Subject: 5U storage drawer for equipment racks

Hello,

We fit out studios, theatres and lecture halls. Leads, microphones, manuals and hand tools end up loose on top of the racks, so we want a 5U rackmount storage drawer. We expect to need 3,000 a year.

It mounts on the front posts only, to EIA-310: panel 482.6 x 221.5 mm, four screws on 465.1 x 146.05 mm centres, and under 450 mm wide between the posts. From the posts' front face it may reach 425 mm back and 15 mm forward, as some racks have doors. It must not touch the units above or below, even when loaded. One technician lifts it in, so keep it under 12.5 kg empty. It must come out from the front with its neighbours in place.

Inside we need at least 360 mm of width, 300 mm of depth and 180 mm of height, clear of any mechanism. It carries 20 kg, also when fully open, without lasting bend. At most the last 25 mm of the inside may stay covered when it is open. A full drawer should run with a pull of 30 N or less.

It should open with one hand, needing no more than 20 N to release, and catch by itself when pushed shut. Shut, it should resist a 130 N tug. People will walk into it when it is open, so it should take 250 N sideways at its front without damage.

Use is indoors. The front is on show: dark, hard-wearing, and with no fixings visible on the drawer itself. Exposed metal must be bonded to the rack. Put a type and load label on the fixed part.

Our works does general fabrication, machining, tube work, welding and painting. Local firms cast, extrude, mould, plate, anodise, print and wind springs, and we buy standard hardware.

Regards,
Purchasing, rack systems

# The design

**What hangs on the front posts**

I rate the drawer at 22.7 kg, or 222 N, a little over the 20 kg asked. Fully open, the middle of the box is 174 mm in front of the ears, so the contents make 222 x 0.174 = 39 N m there. The moving steel adds about 10 N m, and the housing's own weight behind the posts takes about as much off. Over the 146 mm screw pitch, that is about 265 N on the two upper screws together.

Shut is worse for the ears, because all the weights then hang behind the posts and add up. The contents make 222 x 0.182 = 40 N m and the steel about 20 N m, so 60 N m in all, or about 410 N on the two lower screws.

The other cases are a 130 N tug on the shut drawer and a 250 N shove on the open one.

**Choosing the slide sets the depth**

Plain steel runners lose at once. At a friction of 0.2, the 28 kg of contents and moving parts would drag with 0.2 x 28 x 9.81 = 55 N, against 30 N allowed. Ball slides it is.

A single-stage slide of this length gives roughly three quarters of its length as travel. That would leave about 100 mm of the inside covered. A three-member slide gives 356 mm in two stages and leaves 10 mm.

The length follows from two limits. A 400 mm slide would push the housing to about 430 mm behind the posts, over the 425 mm allowed. A 305 mm slide would leave about 290 mm behind the latch, under the 300 mm asked. The 356 mm size fits between them. A pair is rated at 45 kg and carries 28 kg.

**Width and height, layer by layer**

The housing is 438 mm wide, or 440.8 mm over its rivet heads. Inside its 1.5 mm walls are 435 mm. Two slides at 13 mm leave 409 mm, and raised seats of 2 mm a side leave a box 405 mm wide outside and 403 mm inside. The seats hide the rivet heads in their hollows and make room for the back wall's flanges outside the box.

In height, the box floor starts 5 mm above the unit's lower edge, as room to sag. The rims end at 210 mm, and 3.25 mm above them hangs the housing's front lip.

**Where the kilograms go**

The housing weighs about 4.2 kg, the rear pan 0.9, the box with its two walls 4.3, the face 0.6 and the slides 1.0. With small parts that is 11 kg.

Two tempting choices would break the 12.5 kg limit. A housing floor in the same 1.5 mm sheet adds 438 x 387 x 1.5 mm of steel, or 2.0 kg. Making the box, back wall and pan from 1.5 mm instead of 1 mm also adds 2.0 kg. So the housing has no floor, and 1.5 mm is kept for the housing and for the front wall, which carries the latch.

Without a floor the housing could lean over like an open frame. A 1 mm pan, welded across its rear at full height, holds it square. Short flanges stiffen the lower edges of its sides.

**A latch that needs no handle**

A bow handle needs about 25 mm of finger room and would foul a rack door. A magnet or friction catch that resists 130 N also needs 130 N to open. I therefore use a positive bolt with a finger pocket in it: one finger presses it down and then pulls the drawer by it.

The bolt's nose stands behind the housing's lip and overlaps it by 4 mm. A stroke of 5.5 mm clears the lip by 1.5 mm. On shutting, a 22 degree ramp on the nose's back rides under the lip and presses the bolt down.

The spring has 0.6 mm stainless wire, 4.4 mm mean diameter and 11 active coils, which gives about 1.2 N/mm. Fitted 4 mm short of its free length it pushes with 4.8 N, and at full stroke with 1.2 x 9.5 = 11.5 N.

When a finger draws the drawer out, the bolt bears on the back of the steel front wall. A tug on the latched drawer goes another way: the lip pushes the nose rearward, the bolt leans on the bezel's floor, and the bezel's rim bears on the face. The snap arms carry none of it. The bolt tips about its legs, so the floor sees about 130 x 54 / 36 = 195 N.

That floor is 2 mm of ABS and alone would be the weak link. A 2 mm steel strap, spot welded to the back of the front wall, therefore stands 0.3 mm behind it, with a notch for the spring's channel. Once the floor has given that much, the strap takes the load to the front wall. At 405 N on the nose, the floor sees 405 x 54 / 36 = 608 N, or 304 N on each half of the strap, about 22.5 mm from the welds in its foot. In a section 40 mm high that makes 304 x 22.5 / (40 x 2 x 2 / 6) = 257 MPa, and the strap's HC340LA yields at 340 MPa or more. But the bolt leans on the floor's upper edge, close to the strap's own, so the load may not spread over the full height. If less than 40 x 257 / 340 = 30 mm of it shared the load, the strap could yield.

**A front with nothing showing**

A painted steel front would chip where hands and cases meet it. The face is 2.5 mm aluminium 5052, brushed and anodised black. Six M4 aluminium studs, welded to its back by capacitor discharge, pass through the front wall to serrated nuts. The holes leave 0.5 mm round the studs' feet, for setting even gaps. The face is 444.5 mm wide, so it covers the housing's bends and leaves the rack screws free.

**Making 3,000 a year**

Housing, pan, back wall and latch strap are laser cut and folded. Box and front wall go through the turret punch, which also forms the slide seats and a stiffening bead. Housing and strap are HC340LA and the rest DC01, all with an inside bend radius of one thickness. The housing's lip, flanges and ears are folded before its two deep bends.

Each weldment is spot welded and then powder coated black. The coat is masked at the ears' backs, the slide seats and the face nuts, for bonding.

Bezel and bolt are moulded, in ABS and acetal. That puts guides, stops and snaps into two pieces. Slides, blind rivets, studs and nuts are bought.

**Order of assembly**

1. Weld the pan into the housing, both walls to the box and the latch strap to the front wall, then coat.
2. Rivet the outer slide members to the housing and the inner members to the box, and feed the box in.
3. Set the face and tighten its nuts.
4. With the drawer open, snap in the bezel from the front, then drop in the spring and the bolt from above. With the bolt centred, its sides leave each of the bezel's snap arms about 0.75 mm to move, just under the 0.8 mm that frees it. Pushed over by its 0.3 mm of play, it can free one arm but not both. That narrow lock has to be tested.
5. Stick the label on top of the housing.

**Check against the brief**

Rack fit: met, at 482.6 x 221.45 mm on the standard slot centres and 440.8 mm between the posts. Reach: met, 385.5 mm back and 10 mm forward of the posts' face. Mass: about 11 kg as drawn, but to be worked out again with the stronger slides that the side shove needs. Removal from the front: met, by four screws outside the face.

Inside room: met at its tightest places, with 400 mm of width between the front wall's flanges, 341 mm of depth behind the latch and 202 mm of height. Covered when open: met, 10 mm.

Release force: met, 11.5 N from the spring plus a little friction. Opening with one hand: met, as the finger that presses the bolt also pulls. Self-catching: met by the ramp, as the nose is 0.8 mm past the lip when the slides reach their bumpers. Hidden fixings, dark front and label: met. Hard-wearing front: not shown until the thickness of the anodised layer is set.

Carrying 20 kg: to be tested, both fully open and shut. I estimate about 110 MPa in the ears at the full rating when open. Shut, the moment is half as large again, which makes about 165 MPa, or 165 x 56 / 60 = 154 MPa at 20 kg. DC01 can yield from 140 MPa, so ears made of it might bend for good. The housing is therefore HC340LA, which yields at 340 MPa or more, or 340 / 154 = 2.2 times the estimate, but springs back more in the folds. Clearance to the units above and below: to be tested, as I estimate 2 to 4 mm of floor sag in 5 mm, or 4 mm under the back wall's flange. The housing itself has only the 0.8 mm between panels, so its rear may hardly droop when the loaded drawer is shut, or rise when it is open. At 4 mm of sag the flange too would have only that 0.8 mm left, so the floor needs stiffening beads unless a closer sum shows less there. The housing's tilt on its ears must also be worked out before release. Running pull and bonding through the slides: to be tested. The face is bonded only through its studs, so these must be masked when it is anodised.

The 130 N tug: to be tested, with the strap behind the bezel's 2 mm floor. A full rack laid on its face would put about 270 N on the latch, which it is not meant for, and the drawer could burst out at whoever tips the rack. Before release, the latch must be tested at 1.5 x 270 = 405 N, as a rack is seldom set down gently. The strap, its welds and the front wall under them must hold in that test too.

The 250 N side shove: missed. I estimate that the slides begin to yield from about 85 N when fully open. Before release, they must give way to slides more than 250 / 85 = 2.9 times as strong sideways, as the 85 N is only estimated. The box has width to spare for these, but a pair may weigh no more than 1.0 + 1.4 = 2.4 kg, so their weight has to be worked out and the shove tested. The model still has the weaker slides.

Two smaller trade-offs remain. The latched drawer can move 0.8 mm before the nose meets the lip. In the bezel's mould, the plug for the spring's channel shuts off at a shallow angle and must be watched for wear and flash.

design.py (build123d, millimetres) builds the pieces and their assembly, and ends with product, the parts list, where each made piece names the folder of its shop programs. Its other words: bodies: what moves as one, the first standing still; joins: how the copies of a body hold; joints: a tree, each at 0 in the pose drawn; stops: copies that meet at the end of a range; springs: their two ends; order: each copy with the way it comes from, and how far; show: about six seconds of the product at work; stands: false if it is held, hung or bolted down; mounted: what a wall, door or bench holds; limbs: a latch, tab or flap that bends as part of its piece; carries: the load of its use; yearly: how many are made in a year; spec: the ratings, loads, sizes and flows of such a product; tools: tool points with their payload.

FILE: design.py
"""5U rack drawer: a steel box on two ball-bearing slides, with an aluminium face and a slam latch."""
from math import radians, tan

from build123d import *


# Rack panel, EIA-310
U, UNITS = 44.45, 5
PANEL_W, H = 482.6, UNITS * U - 0.8
RACK_PITCH_X, RACK_PITCH_Z = 465.1, 146.05
RACK_SLOT = (11, 7.1)
CORNER_R = 1

# Housing; the ears' front is y = 0
T = 1.5  # 16 gauge
W, DEPTH = 438, 387
LIP, LIP_W = 8.2, 428  # the front lip is the latch's strike
SILL, SILL_FROM, RELIEF = 12, 40, 2  # flanges under the sides
HANG_D, HANG_X, HANG_Y = 6.35, 193, 368
BRACE_T, BRACE_H, BRACE_TAB, BRACE_RIM = 1, H - 2 * T, 20, 12
LABEL_W, LABEL_L, LABEL_T, LABEL_R, LABEL_Y = 35, 15, 0.2, 1.5, 11

# Slides: side mount, 45 x 12.7, 14 inch
SLIDE_L, SLIDE_T = 356, 1.2
SLIDE_W = 13  # as mounted: such slides take a side space of 12.7 to 13.5
SLIDE_Y, SLIDE_Z = 8, 24.5
OUTER_H, MIDDLE_H, INNER_H = 45, 35, 25
TRAVEL = 356
STAGE = TRAVEL / 2
BALL_D, BALL_PLAY, BUMPER, LUG = 4.6, 0.05, 6, 5
OUTER_TIPS, INNER_TIPS = 9, 5.5  # where their flanges end, off the housing's wall
MIDDLE_WEB, MIDDLE_TIPS = 2.8, 11.5
RIDGE_X, RIDGE_TOP, RIDGE_FOOT = 5.9, 11, 18  # the middle member's raised web clears the rivets
MEMBER_L = SLIDE_L - BUMPER - SLIDE_T
OUTER_BALLS, INNER_BALLS = (5.5, 19.4), (8.3, 14.4)  # off the housing's wall and the centre line
ACCESS, ACCESS_Y = (30, 8.5), 75  # window to the front rivet in the middle member
RIVET_D, RIVET_HEAD, RIVET_BULB, MANDREL = 4.8, (9.5, 1.4), (6.5, 3), 2.7  # ISO 15979
RIVET_HOLE = 5  # the rivet swells to fill it, so the slides can't slip
HOUSING_RIVETS = (22, 346)
BOX_RIVETS = (40, 190, 340)

# Drawer; the back of the face is y = 0
OUT = 115
SHUT_GAP = 3  # face to ears when shut: the room in which the slides' bumpers take up a slam
DRAWER_Y = -SHUT_GAP - OUT
BOX_T = 1
BOX_W, BOX_L, BOX_TOP, BOX_RIM, RIM_R = 405, 370, 210, 12.5, 4
BOX_Z = 5  # room for the loaded floor to sag
EMBOSS_D, EMBOSS_H = 12, W / 2 - T - SLIDE_W - BOX_W / 2  # seats for the slides
OUTER_RIVETS = [y - SLIDE_Y for y in HOUSING_RIVETS]
INNER_RIVETS = [y - SHUT_GAP - SLIDE_Y for y in BOX_RIVETS]
LAP, CORNER_GAP = 16, 0.5  # the end walls' spot-weld flanges
FRONT_T = T  # the front wall is thicker than the box, as it carries the latch
BEAD_L, BEAD_W, BEAD_H, BEAD_Z = 360, 14, 5, 139  # stiffens it under the latch
FACE_T = 2.5
FACE_W, FOOT_W, FOOT_H = 444.5, 20, 1.5
STUD_D, STUD_L, STUD_FOOT = 4, 6, (5.5, 0.8)  # ISO 13918 PT M4, on the face's back
STUD_X, STUD_INNER, STUD_LOW, STUD_HIGH = 180, 50, 30, 190  # at the corners and beside the latch
STUDS = [(side * x, z) for side in (-1, 1) for x, z in ((STUD_X, STUD_LOW), (STUD_X, STUD_HIGH), (STUD_INNER, STUD_HIGH))]
NUT_AF, NUT_H, NUT_FLANGE = 7, 4.5, (10, 1)  # DIN 6923 M4
FACE_SET = 0.5  # room round the studs, to set the face's gaps

# Latch; x across, y up from the bezel's middle, z out of the face's back
LATCH_Z = 183.5
BEZEL_W, BEZEL_H, BEZEL_T, BEZEL_R, BEZEL_EDGE = 50, 47, 3, 6, 2
WINDOW_W, WINDOW_H, WINDOW_Y, WINDOW_R = 39.5, 24, 3.5, 1
WALL, DRAFT, SHUT_OFF, PLAY, FIT = 2, 0.6, 3, 0.3, 0.2
STROKE, BITE, SLACK = 5.5, 4, 0.8  # the bolt's travel, its overlap on the lip and its room behind it
POCKET, HOOK = 16, 4  # the finger pocket's depth in the bolt, and its drop behind the ledge
TROUGH_W, TROUGH_FLOOR = 31, 2.5
NOSE_LAND, RAMP, RIB, RIBS = 1, 22, 1.4, 6
GUIDE_H, GUIDE_T = 40, 2.5  # the bezel's two walls, in which the bolt runs
ARM_W, ARM_L, SLIT, BARB, BARB_L, CATCH = 9, 16, 1.5, 0.8, 5, 30  # snap arms in those walls
LEG_T, LEG_L = 1.7, 5  # the bolt's legs, and their length below the guides
STRAP_T, STRAP_W, STRAP_H, STRAP_Y, STRAP_GAP = 2, 84, 40, -24, 1  # steel behind the bezel's floor; its lower edge, and its room round barbs and hood
SPRING_D, SPRING_WIRE, SPRING_COILS, SPRING_L, SPRING_FREE, SPRING_SEAT = 5, 0.6, 11, 16, 20, -3.5
BODY_W = WINDOW_W + 2 * WALL
CUTOUT_W, CUTOUT_H, CUTOUT_R = BODY_W + 2 * FIT, GUIDE_H + 2 * FIT, 1
BOLT_W = BODY_W - 2 * (GUIDE_T + PLAY)
LEDGE = WINDOW_Y - WINDOW_H / 2 + STROKE  # pressed right down, it is level with the window's edge
ROOF = GUIDE_H / 2 + STROKE  # pressed right down, it lands on the guides
BOLT_BOTTOM = LEDGE - HOOK - TROUGH_FLOOR
BOLT_FRONT = -FRONT_T - PLAY
BOLT_BACK = BOLT_FRONT - POCKET - WALL
BODY_FLOOR = BOLT_BACK - PLAY
FLOOR_H = WINDOW_H - 2 * (FACE_T - BODY_FLOOR) * tan(radians(SHUT_OFF))
NOSE_FRONT = -(SHUT_GAP + T + SLACK)
NOSE_TIP = H - LIP + BITE - LATCH_Z
SPRING_Z = BODY_FLOOR - SPRING_D / 2

LOW = (Align.CENTER, Align.MIN)


def bent(plane, t, *corners):
    """Section of a sheet whose middle line runs through the corners; the inside radius is one thickness."""
    with BuildSketch(plane) as section:
        with BuildLine():
            FilletPolyline(*corners, radius=1.5 * t)
        trace(line_width=t)
    return section.sketch


def across(y):
    """The xz plane at y; extrusions from it run toward the front."""
    return Plane.XZ.offset(-y)


def make_housing():
    bend, side, top = 2 * T, (W - T) / 2, H - T / 2
    ear_root = W / 2 + T
    with BuildPart() as housing:
        extrude(bent(across(DEPTH), T, (0, top), (side, top), (side, 0)), DEPTH - bend)
        extrude(bent(Plane.YZ, T, (T / 2, H - LIP), (T / 2, top), (2 * bend, top)), LIP_W / 2)
        with Locations((HANG_X, HANG_Y, H)):
            Hole(HANG_D / 2, T)
        # Flange under the side, with a relief at its front end
        with BuildSketch(Plane.YZ):
            with Locations((SILL_FROM, 0)):
                Rectangle(DEPTH, bend, align=Align.MIN)
                with Locations((-RELIEF / 2, 0)):
                    SlotOverall(2 * (bend + RELIEF), RELIEF, rotation=90)
        extrude(amount=W, mode=Mode.SUBTRACT)
        extrude(bent(across(DEPTH), T, (side, 2 * bend), (side, T / 2), (W / 2 - SILL, T / 2)), DEPTH - SILL_FROM)
        # Ear, slotted for EIA-310 posts
        extrude(bent(Plane.XY, T, (side, 2 * bend), (side, T / 2), (ear_root + bend, T / 2)), H - bend)
        with BuildSketch(across(T)) as ear:
            with Locations((ear_root, 0)):
                Rectangle(PANEL_W / 2 - ear_root, H, align=Align.MIN)
            fillet(ear.vertices().group_by(Axis.X)[-1], CORNER_R)
            with Locations((RACK_PITCH_X / 2, H / 2)), GridLocations(0, RACK_PITCH_Z, 1, 2):
                SlotOverall(*RACK_SLOT, mode=Mode.SUBTRACT)
        extrude(amount=T)
        with Locations(Plane.YZ.offset(W / 2)), Locations([(y, SLIDE_Z) for y in HOUSING_RIVETS]):
            Hole(RIVET_HOLE / 2, T)
        mirror(about=Plane.YZ)
    return housing.part


def make_brace():
    """A pan that closes the housing's rear and keeps it square under a side load"""
    t = BRACE_T
    side, back, top = W / 2 - T - t / 2, -t / 2, BRACE_H - t / 2
    with BuildPart() as brace:
        tabs = (-side, -BRACE_TAB), (-side, back), (side, back), (side, -BRACE_TAB)
        extrude(bent(Plane.XY.offset(2 * t), t, *tabs), BRACE_H - 4 * t)
        rims = (-BRACE_RIM, t / 2), (back, t / 2), (back, top), (-BRACE_RIM, top)
        extrude(bent(Plane.YZ, t, *rims), LIP_W / 2, both=True)
    return brace.part


def make_box():
    t = BOX_T
    side, floor, top, rear = (BOX_W - t) / 2, BOX_Z + t / 2, BOX_TOP - t / 2, BOX_L - 2 * t
    seats = [(y, SLIDE_Z) for y in BOX_RIVETS]
    with BuildPart() as box:
        # It ends behind the front wall's plane, so that the face lies flat on that
        extrude(bent(across(rear), t, (0, floor), (side, floor), (side, top), (BOX_W / 2 - t + BOX_RIM, top)), rear - t)
        fillet(box.edges().filter_by(Axis.Z).group_by(Axis.X)[-1], RIM_R)
        # Embossed seats that stand out to the slide
        for x, mode in ((BOX_W / 2, Mode.ADD), (BOX_W / 2 - t, Mode.SUBTRACT)):
            with Locations(Plane.YZ.offset(x)), Locations(seats):
                Cone(EMBOSS_D / 2 + EMBOSS_H, EMBOSS_D / 2, EMBOSS_H, align=(Align.CENTER, *LOW), mode=mode)
        with Locations(Plane.YZ.offset(BOX_W / 2 + EMBOSS_H)), Locations(seats):
            Hole(RIVET_HOLE / 2, t)
        mirror(about=Plane.YZ)
    return box.part


def make_back_wall():
    """Laps under the floor and outside the sides of the box"""
    t = BOX_T
    side, back, bottom, top = (BOX_W + t) / 2, -t / 2, BOX_Z - t / 2, BOX_TOP - t / 2
    with BuildPart() as wall:
        section = (-LAP, bottom), (back, bottom), (back, top), (BOX_RIM - t, top)
        extrude(bent(Plane.YZ, t, *section), BOX_W / 2 - t, both=True)
        flanges, low = ((-side, -LAP), (-side, back), (side, back), (side, -LAP)), BOX_Z + t + CORNER_GAP
        extrude(bent(Plane.XY.offset(low), t, *flanges), BOX_TOP - 2 * t - CORNER_GAP - low)
    return wall.part


def make_front_wall():
    """Laps inside the box and carries face and latch"""
    t = FRONT_T
    side, floor = BOX_W / 2 - BOX_T - t / 2, BOX_Z + BOX_T
    low = floor + 2 * t + CORNER_GAP
    with BuildPart() as wall:
        flanges = (-side, LAP), (-side, t / 2), (side, t / 2), (side, LAP)
        extrude(bent(Plane.XY.offset(low), t, *flanges), BOX_TOP - low)
        fillet(wall.edges().filter_by(Axis.X).group_by(Axis.Y)[-1].group_by(Axis.Z)[-1], RIM_R)
        extrude(bent(Plane.YZ, t, (LAP, floor + t / 2), (t / 2, floor + t / 2), (t / 2, floor + LAP)), side - 1.5 * t, both=True)
        with BuildSketch(across(t)):
            with Locations((0, LATCH_Z)):
                RectangleRounded(CUTOUT_W, CUTOUT_H, CUTOUT_R)
            with Locations(STUDS):
                Circle(STUD_FOOT[0] / 2 + FACE_SET)
        extrude(amount=t, mode=Mode.SUBTRACT)
        for y, mode in ((t, Mode.ADD), (0, Mode.SUBTRACT)):
            with BuildSketch(across(y)), Locations((0, BEAD_Z)):
                SlotOverall(BEAD_L + 2 * BEAD_H, BEAD_W + 2 * BEAD_H)
            extrude(amount=-BEAD_H, taper=45, mode=mode)
    return wall.part


def make_strap():
    """Backs the bezel's floor; its notch lets the spring's hood in from the front and the bolt's lug from above."""
    t = STRAP_T
    side, foot, back = CUTOUT_W / 2 + BARB + STRAP_GAP + t / 2, FRONT_T + t / 2, WALL + PLAY - BODY_FLOOR + t / 2
    half = [(side, back), (side, foot), (STRAP_W / 2, foot)]
    with BuildPart() as strap:
        extrude(bent(Plane.XY.offset(LATCH_Z + STRAP_Y), t, *[(-x, y) for x, y in reversed(half)], *half), STRAP_H)
        with BuildSketch(across(back + t / 2)), Locations((0, LATCH_Z + SPRING_SEAT - WALL - STRAP_GAP)):
            Rectangle(SPRING_D + 2 * (PLAY + WALL + STRAP_GAP), STRAP_H, align=LOW)
        extrude(amount=t, mode=Mode.SUBTRACT)
    return strap.part


def make_face():
    with BuildPart() as face:
        with BuildSketch(Plane.XZ) as outline:
            Rectangle(FACE_W, H, align=LOW)
            fillet(outline.vertices(), CORNER_R)
            RectangleRounded(FACE_W - 2 * FOOT_W, 2 * FOOT_H, CORNER_R, mode=Mode.SUBTRACT)
            with Locations((0, LATCH_Z)):
                RectangleRounded(CUTOUT_W + 2 * BARB, CUTOUT_H + 2 * BARB, CUTOUT_R + BARB, mode=Mode.SUBTRACT)
        extrude(amount=FACE_T)
    return face.part


def make_label():
    with BuildPart() as label:
        with BuildSketch():
            RectangleRounded(LABEL_W, LABEL_L, LABEL_R)
        extrude(amount=LABEL_T)
    return label.part


def bezel_room():
    """The room behind the window, down to the bezel's floor"""
    floor, channel_h, channel_d = Plane.XY.offset(BODY_FLOOR), WINDOW_Y + FLOOR_H / 2 - SPRING_SEAT, SPRING_D + PLAY
    lean = channel_d * tan(radians(DRAFT))
    with BuildPart() as room:
        with BuildSketch(Plane.XY.offset(FACE_T)), Locations((0, WINDOW_Y)):
            RectangleRounded(WINDOW_W, WINDOW_H, WINDOW_R)
        with BuildSketch(floor), Locations((0, WINDOW_Y)):
            RectangleRounded(WINDOW_W - 2 * (FACE_T - BODY_FLOOR) * tan(radians(DRAFT)), FLOOR_H, WINDOW_R)
        loft()
        with BuildSketch(floor), Locations((0, SPRING_SEAT)):
            Rectangle(SPRING_D + 2 * PLAY, channel_h, align=LOW)
        with BuildSketch(floor.offset(-channel_d)), Locations((0, SPRING_SEAT + lean)):
            Rectangle(SPRING_D + 2 * (PLAY - lean), channel_h - WINDOW_R / 2, align=LOW)
        loft()
    return room.part


def make_bezel():
    """Snaps into the drawer's front; the bolt then drops in behind the front wall and locks it there."""
    back, floor, depth = Plane.XY.offset(FACE_T), Plane.XY.offset(BODY_FLOOR), FACE_T - BODY_FLOOR + WALL
    with BuildPart() as bezel:
        with BuildSketch(back):
            RectangleRounded(BEZEL_W, BEZEL_H, BEZEL_R)
        extrude(amount=BEZEL_T, taper=2)
        fillet(bezel.edges().group_by(Axis.Z)[-1], BEZEL_EDGE)
        with BuildSketch(back), Locations((0, WINDOW_Y)):
            RectangleRounded(WINDOW_W, WINDOW_H, WINDOW_R)
        extrude(amount=BEZEL_T, taper=-2, mode=Mode.SUBTRACT)
        # Two guides, the floor between them, and a hood for the spring
        with BuildSketch(back):
            RectangleRounded(BODY_W, GUIDE_H, CUTOUT_R - FIT)
            Rectangle(BODY_W - 2 * GUIDE_T, GUIDE_H, mode=Mode.SUBTRACT)
        extrude(amount=-depth, taper=DRAFT)
        with BuildSketch(floor), Locations((0, WINDOW_Y)):
            Rectangle(WINDOW_W + WALL, FLOOR_H - 2 * WINDOW_R)
        extrude(amount=-WALL)
        with BuildSketch(floor), Locations((0, SPRING_SEAT - WALL)):
            Rectangle(SPRING_D + 2 * (PLAY + WALL), WINDOW_Y + FLOOR_H / 2 - WINDOW_R - SPRING_SEAT + WALL, align=LOW)
        extrude(amount=-SPRING_D - PLAY - WALL, taper=DRAFT)
        add(bezel_room(), mode=Mode.SUBTRACT)
        # An arm in each guide, whose sloped barb takes up the coat and draws the bezel tight
        with BuildSketch(Plane.YZ), Locations((WINDOW_Y, -FRONT_T - ARM_L)):
            Rectangle(ARM_W + 2 * SLIT, ARM_L + SLIT, align=LOW)
            Rectangle(ARM_W, ARM_L, align=LOW, mode=Mode.SUBTRACT)
        extrude(amount=BODY_W / 2, both=True, mode=Mode.SUBTRACT)
        root, edge = BODY_W / 2 - WALL / 4, CUTOUT_W / 2
        with BuildSketch(across(WINDOW_Y)):
            with Locations((0, -FRONT_T)):
                Polygon((root, 0), (root, -BARB_L), (edge + BARB, -BARB * tan(radians(CATCH))), (edge, 0), align=None)
            mirror(about=Plane.YZ)
        extrude(amount=ARM_W / 2, both=True)
    return bezel.part


def trough():
    """Behind the ledge, for the fingertip to hook into; it opens at the bolt's back"""
    with BuildPart() as hollow:
        with BuildSketch(Plane.XY.offset(BOLT_FRONT - WALL)), Locations((0, LEDGE - HOOK)):
            Rectangle(TROUGH_W, HOOK + PLAY, align=LOW)
        extrude(amount=-POCKET, taper=-SHUT_OFF)
    return hollow.part


def make_bolt():
    """Slides on the front wall's back, above and below the cutout, so that a pull goes straight into the steel."""
    side, end, under, top = BOLT_W / 2, -GUIDE_H / 2, BOLT_BOTTOM, ROOF + WALL
    barb, run = side + PLAY + BARB, NOSE_FRONT - NOSE_LAND - BOLT_BACK
    with BuildPart() as bolt:
        # Its legs click in under the guides, and are the upper stop
        with BuildSketch(Plane.XY.offset(BOLT_FRONT)) as outline:
            Polygon((0, under), (side - LEG_T, under), (side - LEG_T, end - LEG_L), (side - PLAY, end - LEG_L), (barb, end - WALL / 2), (barb, end),
                    (side, end), (side, ROOF), (BODY_W / 2, ROOF), (BODY_W / 2, top), (0, top), align=None)
            fillet(outline.vertices().sort_by_distance((side - LEG_T, under, 0))[0], WALL / 2)
            mirror(about=Plane.YZ)
        extrude(amount=BOLT_BACK - BOLT_FRONT, taper=DRAFT)
        # Nose: a square front that catches the lip, and ramped ribs that ride under it
        root = top - WALL / 2
        with BuildSketch(Plane.XY.offset(NOSE_FRONT)), Locations((0, root)):
            Rectangle(BOLT_W, NOSE_TIP - root, align=LOW)
        extrude(amount=-WALL)
        with BuildSketch(Plane.XY.offset(NOSE_FRONT - WALL)), Locations((0, root)), GridLocations((BOLT_W - RIB) / (RIBS - 1), 0, RIBS, 1):
            Rectangle(RIB, NOSE_TIP - root, align=LOW)
        extrude(amount=BOLT_BACK - NOSE_FRONT + WALL, taper=DRAFT)
        with BuildSketch(Plane.YZ):
            Polygon((NOSE_TIP, BOLT_BACK + run), (NOSE_TIP - run * tan(radians(RAMP)), BOLT_BACK), (NOSE_TIP, BOLT_BACK), align=None)
        extrude(amount=side, both=True, mode=Mode.SUBTRACT)
        # A ribbed lug stands on the spring
        with BuildSketch(Plane.XY.offset(BOLT_BACK)), Locations((0, SPRING_SEAT + SPRING_L)):
            Rectangle(SPRING_D, WALL, align=LOW)
            Rectangle(RIB, SPRING_D, align=LOW)
        extrude(amount=-SPRING_D - PLAY, taper=DRAFT)
        # Finger pocket
        with BuildSketch(Plane.XY.offset(BOLT_FRONT)), Locations((0, LEDGE)):
            RectangleRounded(BOLT_W - 2 * WALL, ROOF - LEDGE, WALL / 4, align=LOW)
        extrude(amount=-POCKET, taper=DRAFT, mode=Mode.SUBTRACT)
        fillet(bolt.faces().sort_by(Axis.Z)[-1].inner_wires()[0].edges(), WALL / 4)
        add(trough(), mode=Mode.SUBTRACT)
    return bolt.part


def make_spring():
    with BuildPart() as spring:
        with BuildSketch():
            Circle(SPRING_D / 2)
            Circle(SPRING_D / 2 - SPRING_WIRE, mode=Mode.SUBTRACT)
        extrude(amount=SPRING_L)
    return spring.part


# The bought slide: x from the housing's wall, y back from its front end, z from its centre line.
def channel(web, tips, height, length, balls, lugs, rivets, tab_end):
    """Outer or inner member: ball tracks, stop lugs in them, rivet holes, and a tab at the rear that meets the bumper."""
    edge = (height - SLIDE_T) / 2
    with BuildPart() as member:
        extrude(bent(across(length), SLIDE_T, (tips, -edge), (web, -edge), (web, edge), (tips, edge)), length)
        with BuildSketch(across(length)), Locations((balls[0], 0)), GridLocations(0, 2 * balls[1], 1, 2):
            Circle(BALL_D / 2 + BALL_PLAY)
        extrude(amount=length, mode=Mode.SUBTRACT)
        for y in lugs:
            with Locations([(balls[0], y, up * (edge + balls[1]) / 2) for up in (-1, 1)]):
                Box(BALL_D, LUG, abs(edge - balls[1]), align=(Align.CENTER, Align.MIN, Align.CENTER))
        with Locations(((web + tab_end) / 2, length - SLIDE_T / 2, 0)):
            Box(abs(web - tab_end), SLIDE_T, height - SLIDE_T - BALL_D)
        with BuildSketch(Plane.YZ.offset(web)), Locations([(y, 0) for y in rivets]):
            Circle(RIVET_HOLE / 2)
        extrude(amount=SLIDE_T, both=True, mode=Mode.SUBTRACT)
    return member.part


def make_outer_member():
    return channel(SLIDE_T / 2, OUTER_TIPS, OUTER_H, SLIDE_L, OUTER_BALLS, [0], OUTER_RIVETS, SLIDE_W - SLIDE_T / 2)


def make_bumper():
    """Rubber stop at the outer member's rear end, which both moving members squeeze in a slam"""
    with BuildPart() as bumper:
        with BuildSketch(Plane.YZ.offset(SLIDE_T)), Locations((MEMBER_L + BUMPER / 2, 0)):
            RectangleRounded(BUMPER, MIDDLE_H, CORNER_R)
        extrude(amount=SLIDE_W - 1.5 * SLIDE_T)
    return bumper.part

def make_middle_member():
    edge = (MIDDLE_H - SLIDE_T) / 2
    half = [(RIDGE_X, RIDGE_TOP / 2), (MIDDLE_WEB, RIDGE_FOOT / 2), (MIDDLE_WEB, edge), (MIDDLE_TIPS, edge)]
    row = MEMBER_L - STAGE - 2 * LUG
    with BuildPart() as middle:
        extrude(bent(across(MEMBER_L), SLIDE_T, *[(x, -z) for x, z in reversed(half)], *half), MEMBER_L)
        with BuildSketch(Plane.YZ.offset(RIDGE_X)), Locations((ACCESS_Y, 0)):
            SlotOverall(*ACCESS)
        extrude(amount=SLIDE_T, both=True, mode=Mode.SUBTRACT)
        for (x, z), front in ((OUTER_BALLS, STAGE + LUG), (INNER_BALLS, LUG)):
            with BuildSketch(across(front + row)), Locations((x, 0)), GridLocations(0, 2 * z, 1, 2):
                Circle(BALL_D / 2)
            extrude(amount=row)
    return middle.part


def make_inner_member():
    return channel(SLIDE_W - SLIDE_T / 2, INNER_TIPS, INNER_H, MEMBER_L, INNER_BALLS, [0, MEMBER_L - LUG], INNER_RIVETS, RIDGE_X + SLIDE_T)


def make_rivet(grip):
    """Blind rivet as set: its head on z = 0, its bulb behind the grip."""
    (head_d, head_h), (bulb_d, bulb_h) = RIVET_HEAD, RIVET_BULB
    with BuildPart() as rivet:
        Cylinder(head_d / 2, head_h, align=(Align.CENTER, *LOW))
        fillet(rivet.edges().group_by(Axis.Z)[-1], 0.8 * head_h)
        Cylinder(MANDREL / 2, head_h, align=(Align.CENTER, *LOW), mode=Mode.SUBTRACT)
        with Locations((0, 0, -grip)):
            Cylinder(RIVET_D / 2, grip, align=(Align.CENTER, *LOW))
            Cylinder(bulb_d / 2, bulb_h, align=(Align.CENTER, Align.CENTER, Align.MAX))
        fillet(rivet.edges().group_by(Axis.Z)[0], bulb_h / 2)
    return rivet.part


def make_stud():
    with BuildPart() as stud:
        Cylinder(STUD_FOOT[0] / 2, STUD_FOOT[1], align=(Align.CENTER, *LOW))
        Cylinder(STUD_D / 2, STUD_L, align=(Align.CENTER, *LOW))
        chamfer(stud.edges().group_by(Axis.Z)[-1], 0.4)
    return stud.part


def make_nut():
    with BuildPart() as nut:
        with BuildSketch():
            RegularPolygon(NUT_AF / 2, 6, major_radius=False)
        extrude(amount=NUT_H)
        Cylinder(NUT_FLANGE[0] / 2, NUT_FLANGE[1], align=(Align.CENTER, *LOW))
        Hole(STUD_D / 2)
    return nut.part

if __name__ == "__main__":
    drawer = Location((0, DRAWER_Y, 0))
    latch = drawer * Location((0, 0, LATCH_Z), (90, 0, 0))
    slides = [Location((side * (W / 2 - T), SLIDE_Y, SLIDE_Z), (0, 90 + 90 * side, 0)) for side in (-1, 1)]
    studs = [drawer * Location((x, 0, z), (-90, 0, 0)) for x, z in STUDS]
    outer, middle, inner, bumper = make_outer_member(), make_middle_member(), make_inner_member(), make_bumper()
    housing_rivet, box_rivet, stud, nut = make_rivet(T + SLIDE_T), make_rivet(BOX_T + SLIDE_T), make_stud(), make_nut()
    seat = BOX_W / 2 + EMBOSS_H - BOX_T
    assembly = Compound(children=[
        Location() * make_housing(),  # Housing-1
        Location((0, DEPTH, T)) * make_brace(),  # Rear brace-1
        Location((0, LABEL_Y, H)) * make_label(),  # Label-1
        *[at * outer for at in slides],  # Slide outer member
        *[at * bumper for at in slides],  # Slide bumper
        *[at * Pos(0, -OUT / 2, 0) * middle for at in slides],  # Slide middle member
        *[at * Pos(0, -OUT, 0) * inner for at in slides],  # Slide inner member
        *[Location((side * W / 2, y, SLIDE_Z), (0, 90 * side, 0)) * housing_rivet for side in (-1, 1) for y in HOUSING_RIVETS],  # Housing rivet
        *[drawer * Location((side * seat, y, SLIDE_Z), (0, -90 * side, 0)) * box_rivet for side in (-1, 1) for y in BOX_RIVETS],  # Box rivet
        drawer * make_box(),  # Box-1
        drawer * Pos(0, BOX_L, 0) * make_back_wall(),  # Back wall-1
        drawer * make_front_wall(),  # Front wall-1
        drawer * make_strap(),  # Latch strap-1
        drawer * make_face(),  # Face-1
        *[at * stud for at in studs],  # Face stud
        *[at * Pos(0, 0, FRONT_T) * nut for at in studs],  # Face nut
        latch * make_bezel(),  # Latch bezel-1
        latch * make_bolt(),  # Latch bolt-1
        latch * Location((0, SPRING_SEAT, SPRING_Z), (-90, 0, 0)) * make_spring(),  # Latch spring-1
    ])


def copies(name, *numbers):
    return [f"{name}-{n}" for n in numbers]


def slide_member(grams):
    return {"bought": "ball-bearing drawer slide 45 x 12.7 x 356, three members, full extension, lever disconnect, 45 kg a pair",
            "material": "steel DC01", "finish": "zinc steel", "grams": grams}


def slide_joint(name, on, moves, span, **more):
    return {"name": name, "type": "slide", "on": on, "moves": moves, "at": [0, SLIDE_Y, SLIDE_Z], "axis": [0, -1, 0], "range": span, **more}


def opened(by):
    half = (by - OUT) / 2
    return {"left slide": half, "drawer": half, "right slide": half}


SIDES = ((1, -1), (2, 1))  # a copy's number and its side
SHUT, OPEN = -OUT / 2, STAGE - OUT / 2
POWDER = "#34373b paint"  # powder coat
BLACK = "#2a2c2f plastic"
SPRING_AT = [0, DRAWER_Y - SPRING_Z]
LEG_X, LEG_ROOT = (BOLT_W - LEG_T) / 2, BOLT_BOTTOM - WALL / 2
RAMP_RUN = BITE / tan(radians(RAMP))
ON_RAMP = SLACK + T + NOSE_LAND  # how far the drawer is open when the lip leaves the ramp
RIVET = {"bought": "blind rivet ISO 15979 4.8 x 8", "material": "steel", "finish": "zinc steel", "set": True}
FACE_STUDS, FACE_NUTS = (copies(name, *range(1, len(STUDS) + 1)) for name in ("Face stud", "Face nut"))

product = {
    "name": "5U rack storage drawer",
    "yearly": 3000,
    "pieces": {
        "Housing": {"folder": "housing", "material": "steel HC340LA", "finish": POWDER},
        "Rear brace": {"folder": "brace", "material": "steel DC01", "finish": POWDER},
        "Box": {"folder": "box", "material": "steel DC01", "finish": POWDER},
        "Back wall": {"folder": "back_wall", "material": "steel DC01", "finish": POWDER},
        "Front wall": {"folder": "front_wall", "material": "steel DC01", "finish": POWDER},
        "Latch strap": {"folder": "strap", "material": "steel HC340LA", "finish": POWDER},
        "Face": {"folder": "face", "material": "aluminium 5052-H32", "finish": "#3a3d41 brushed anodised"},
        "Label": {"folder": "label", "material": "PET", "finish": "white plastic"},
        "Latch bezel": {"folder": "bezel", "material": "ABS", "finish": BLACK},
        "Latch bolt": {"folder": "bolt", "material": "acetal (POM)", "finish": BLACK},
        "Latch spring": {"folder": "spring", "material": "stainless steel 304"},
        "Slide outer member": slide_member(180),
        "Slide middle member": slide_member(190),
        "Slide inner member": slide_member(110),
        "Slide bumper": {**slide_member(2), "material": "rubber", "finish": "black rubber"},
        "Housing rivet": RIVET,
        "Box rivet": RIVET,
        "Face stud": {"bought": "weld stud ISO 13918 PT M4 x 6, AlMg3", "material": "aluminium 5052-H32", "finish": "aluminium",
                      "threads": [{"male": True, "d": STUD_D, "pitch": 0.7, "from": [0, 0, STUD_FOOT[1]], "to": [0, 0, STUD_L]}]},
        "Face nut": {"bought": "serrated flange nut DIN 6923 M4", "material": "steel", "finish": "zinc steel",
                     "threads": [{"male": False, "d": STUD_D, "pitch": 0.7, "from": [0, 0, 0], "to": [0, 0, NUT_H]}]},
    },
    "bodies": {
        "housing": ["Housing-1"],
        **{f"middle member {n}": copies("Slide middle member", n) for n in (1, 2)},
        "drawer": ["Box-1", "Back wall-1", "Front wall-1", "Latch strap-1", "Face-1", "Latch bezel-1", "Latch spring-1",
                   *copies("Slide inner member", 1, 2), *copies("Box rivet", *range(1, 7)), *FACE_STUDS, *FACE_NUTS],
        "bolt": ["Latch bolt-1"],
    },
    "joins": [
        ["Rear brace-1", "Housing-1", "weld"],  # spot welds through its top and side flanges
        ["Back wall-1", "Box-1", "weld"],  # spot welds, in a squaring fixture
        ["Front wall-1", "Box-1", "weld"],  # spot welds, in the same fixture
        ["Latch strap-1", "Front wall-1", "weld"],  # spot welds through its feet
        *[[stud, "Face-1", "weld"] for stud in FACE_STUDS],  # capacitor discharge, which leaves the front unmarked
        ["Latch bezel-1", "Front wall-1", "snap"],
        ["Label-1", "Housing-1", "glue"],  # self-adhesive
    ],
    "joints": [
        slide_joint("left slide", "housing", "middle member 1", [SHUT, OPEN]),
        slide_joint("drawer", "middle member 1", "drawer", [SHUT, OPEN], after={"latch": STROKE, "left slide": SHUT, "right slide": SHUT},
                    holds_by=["Latch bolt-1", "Housing-1"]),  # when shut
        slide_joint("right slide", "housing", "middle member 2", [SHUT, OPEN], after={"drawer": STAGE - OUT}),
        # A finger works the latch, and on shutting the lip does, by the ramp
        {"name": "latch", "type": "slide", "on": "drawer", "moves": "bolt", "at": [*SPRING_AT, LATCH_Z], "axis": [0, 0, -1], "range": [0, STROKE]},
    ],
    # The bolt's legs spring inward as it drops between the guides
    "limbs": [{"name": f"leg {n}", "of": "Latch bolt-1", "range": [0, 5], "axis": [0, side, 0],
               "box": [[side * LEG_X - 2 * WALL, -GUIDE_H, BODY_FLOOR], [side * LEG_X + 2 * WALL, LEG_ROOT, 0]],
               "at": [side * LEG_X, DRAWER_Y - (BOLT_FRONT + BOLT_BACK) / 2, LATCH_Z + LEG_ROOT]} for n, side in SIDES],
    "stops": [
        *[{"joint": joint, "at": at, "between": [f"Slide middle member-{n}", f"Slide {part}-{n}"]}
          for n, joint in ((1, "left slide"), (2, "right slide")) for at, part in ((SHUT, "bumper"), (OPEN, "outer member"))],
        {"joint": "drawer", "at": SHUT, "between": ["Slide inner member-1", "Slide middle member-1"]},
        {"joint": "drawer", "at": OPEN, "between": ["Slide inner member-1", "Slide middle member-1"]},
        {"joint": "latch", "at": 0, "between": ["leg 1", "Latch bezel-1"]},
        {"joint": "latch", "at": STROKE, "between": ["Latch bolt-1", "Latch bezel-1"]},
    ],
    "springs": [{"copy": "Latch spring-1", "from": ["drawer", [*SPRING_AT, LATCH_Z + SPRING_SEAT]], "to": ["bolt", [*SPRING_AT, LATCH_Z + SPRING_SEAT + SPRING_L]]}],
    # Both weldments are coated before the slides go on
    "order": [
        {"put": ["Housing-1"]},
        {"put": ["Rear brace-1"], "from": [0, 1, 0], "travel": 30},
        *[step for n, side in SIDES for step in (
            {"put": [f"Slide {part}-{n}" for part in ("outer member", "bumper", "middle member")], "path": [[-30 * side, 0, 0], [0, 0, -60]]},
            {"put": copies("Housing rivet", 2 * n - 1, 2 * n), "from": [side, 0, 0], "travel": 15})],
        {"group": "tub", "steps": [
            {"put": ["Box-1"]},
            {"put": ["Back wall-1"], "from": [0, 1, 0], "travel": 30},
            {"put": ["Front wall-1"], "from": [0, -1, 0], "travel": 30},
            {"put": ["Latch strap-1"], "path": [[0, 30, 0], [0, 0, H]]},
            *[step for n, side in SIDES for step in (
                {"put": copies("Slide inner member", n), "from": [side, 0, 0], "travel": 20},
                {"put": copies("Box rivet", 3 * n - 2, 3 * n - 1, 3 * n), "path": [[-30 * side, 0, 0], [0, 0, H]]})]]},
        {"put": ["@tub"], "from": [0, -1, 0], "travel": 400},
        {"group": "face", "steps": [{"put": ["Face-1"]}, {"put": FACE_STUDS, "from": [0, 1, 0], "travel": 15}]},
        {"put": ["@face"], "from": [0, -1, 0], "travel": 20},
        {"put": FACE_NUTS, "path": [[0, 30, 0], [0, 0, H]]},
        {"put": ["Latch bezel-1"], "from": [0, -1, 0], "travel": 40},
        {"put": ["Latch spring-1"], "from": [0, 0, 1], "travel": 50},
        {"put": ["Latch bolt-1"], "from": [0, 0, 1], "travel": 70},
        {"put": ["Label-1"], "from": [0, 0, 1], "travel": 10},
    ],
    "show": [
        {"move": opened(ON_RAMP + RAMP_RUN), "seconds": 0.8},
        {"move": {**opened(ON_RAMP), "latch": BITE}, "seconds": 0.3},
        {"move": opened(0), "seconds": 0.2},
        {"move": {"latch": 0}, "seconds": 0.4},
        {"move": {"latch": STROKE}, "seconds": 0.7},
        {"move": opened(TRAVEL), "seconds": 1.8},
        {"move": {"latch": 0}, "seconds": 0.4},
        {"move": opened(OUT), "seconds": 1.4},
    ],
    "carries": [{"on": ["Box-1"], "newtons": 222}],
    "stands": False,
    "mounted": ["Housing-1"],  # by its ears alone, on four screws that belong to the rack
    "spec": {
        "size": [PANEL_W, None, H], "grams": 11000, "rated_kg": 22.7,
        "mates": [["Housing-1", "rack 19 5U"]],
        # Emptied, the whole unit comes out by its ears once the rack's screws are undone
        "swap": {"pull": [0, -1, 0], "grip": "Housing-1", "tools": True},
        "loads": [{"on": "Latch bolt-1", "newtons": 150, "way": [0, 1, 0], "at": [0, DRAWER_Y - NOSE_FRONT, H - LIP + BITE / 2]},  # the lip's push on the nose in a tug while latched
                  {"on": "Front wall-1", "newtons": 250, "way": [1, 0, 0], "at": [BOX_T - BOX_W / 2, DRAWER_Y + LAP / 2, H / 2]}],  # a shove on the open drawer
    },
}
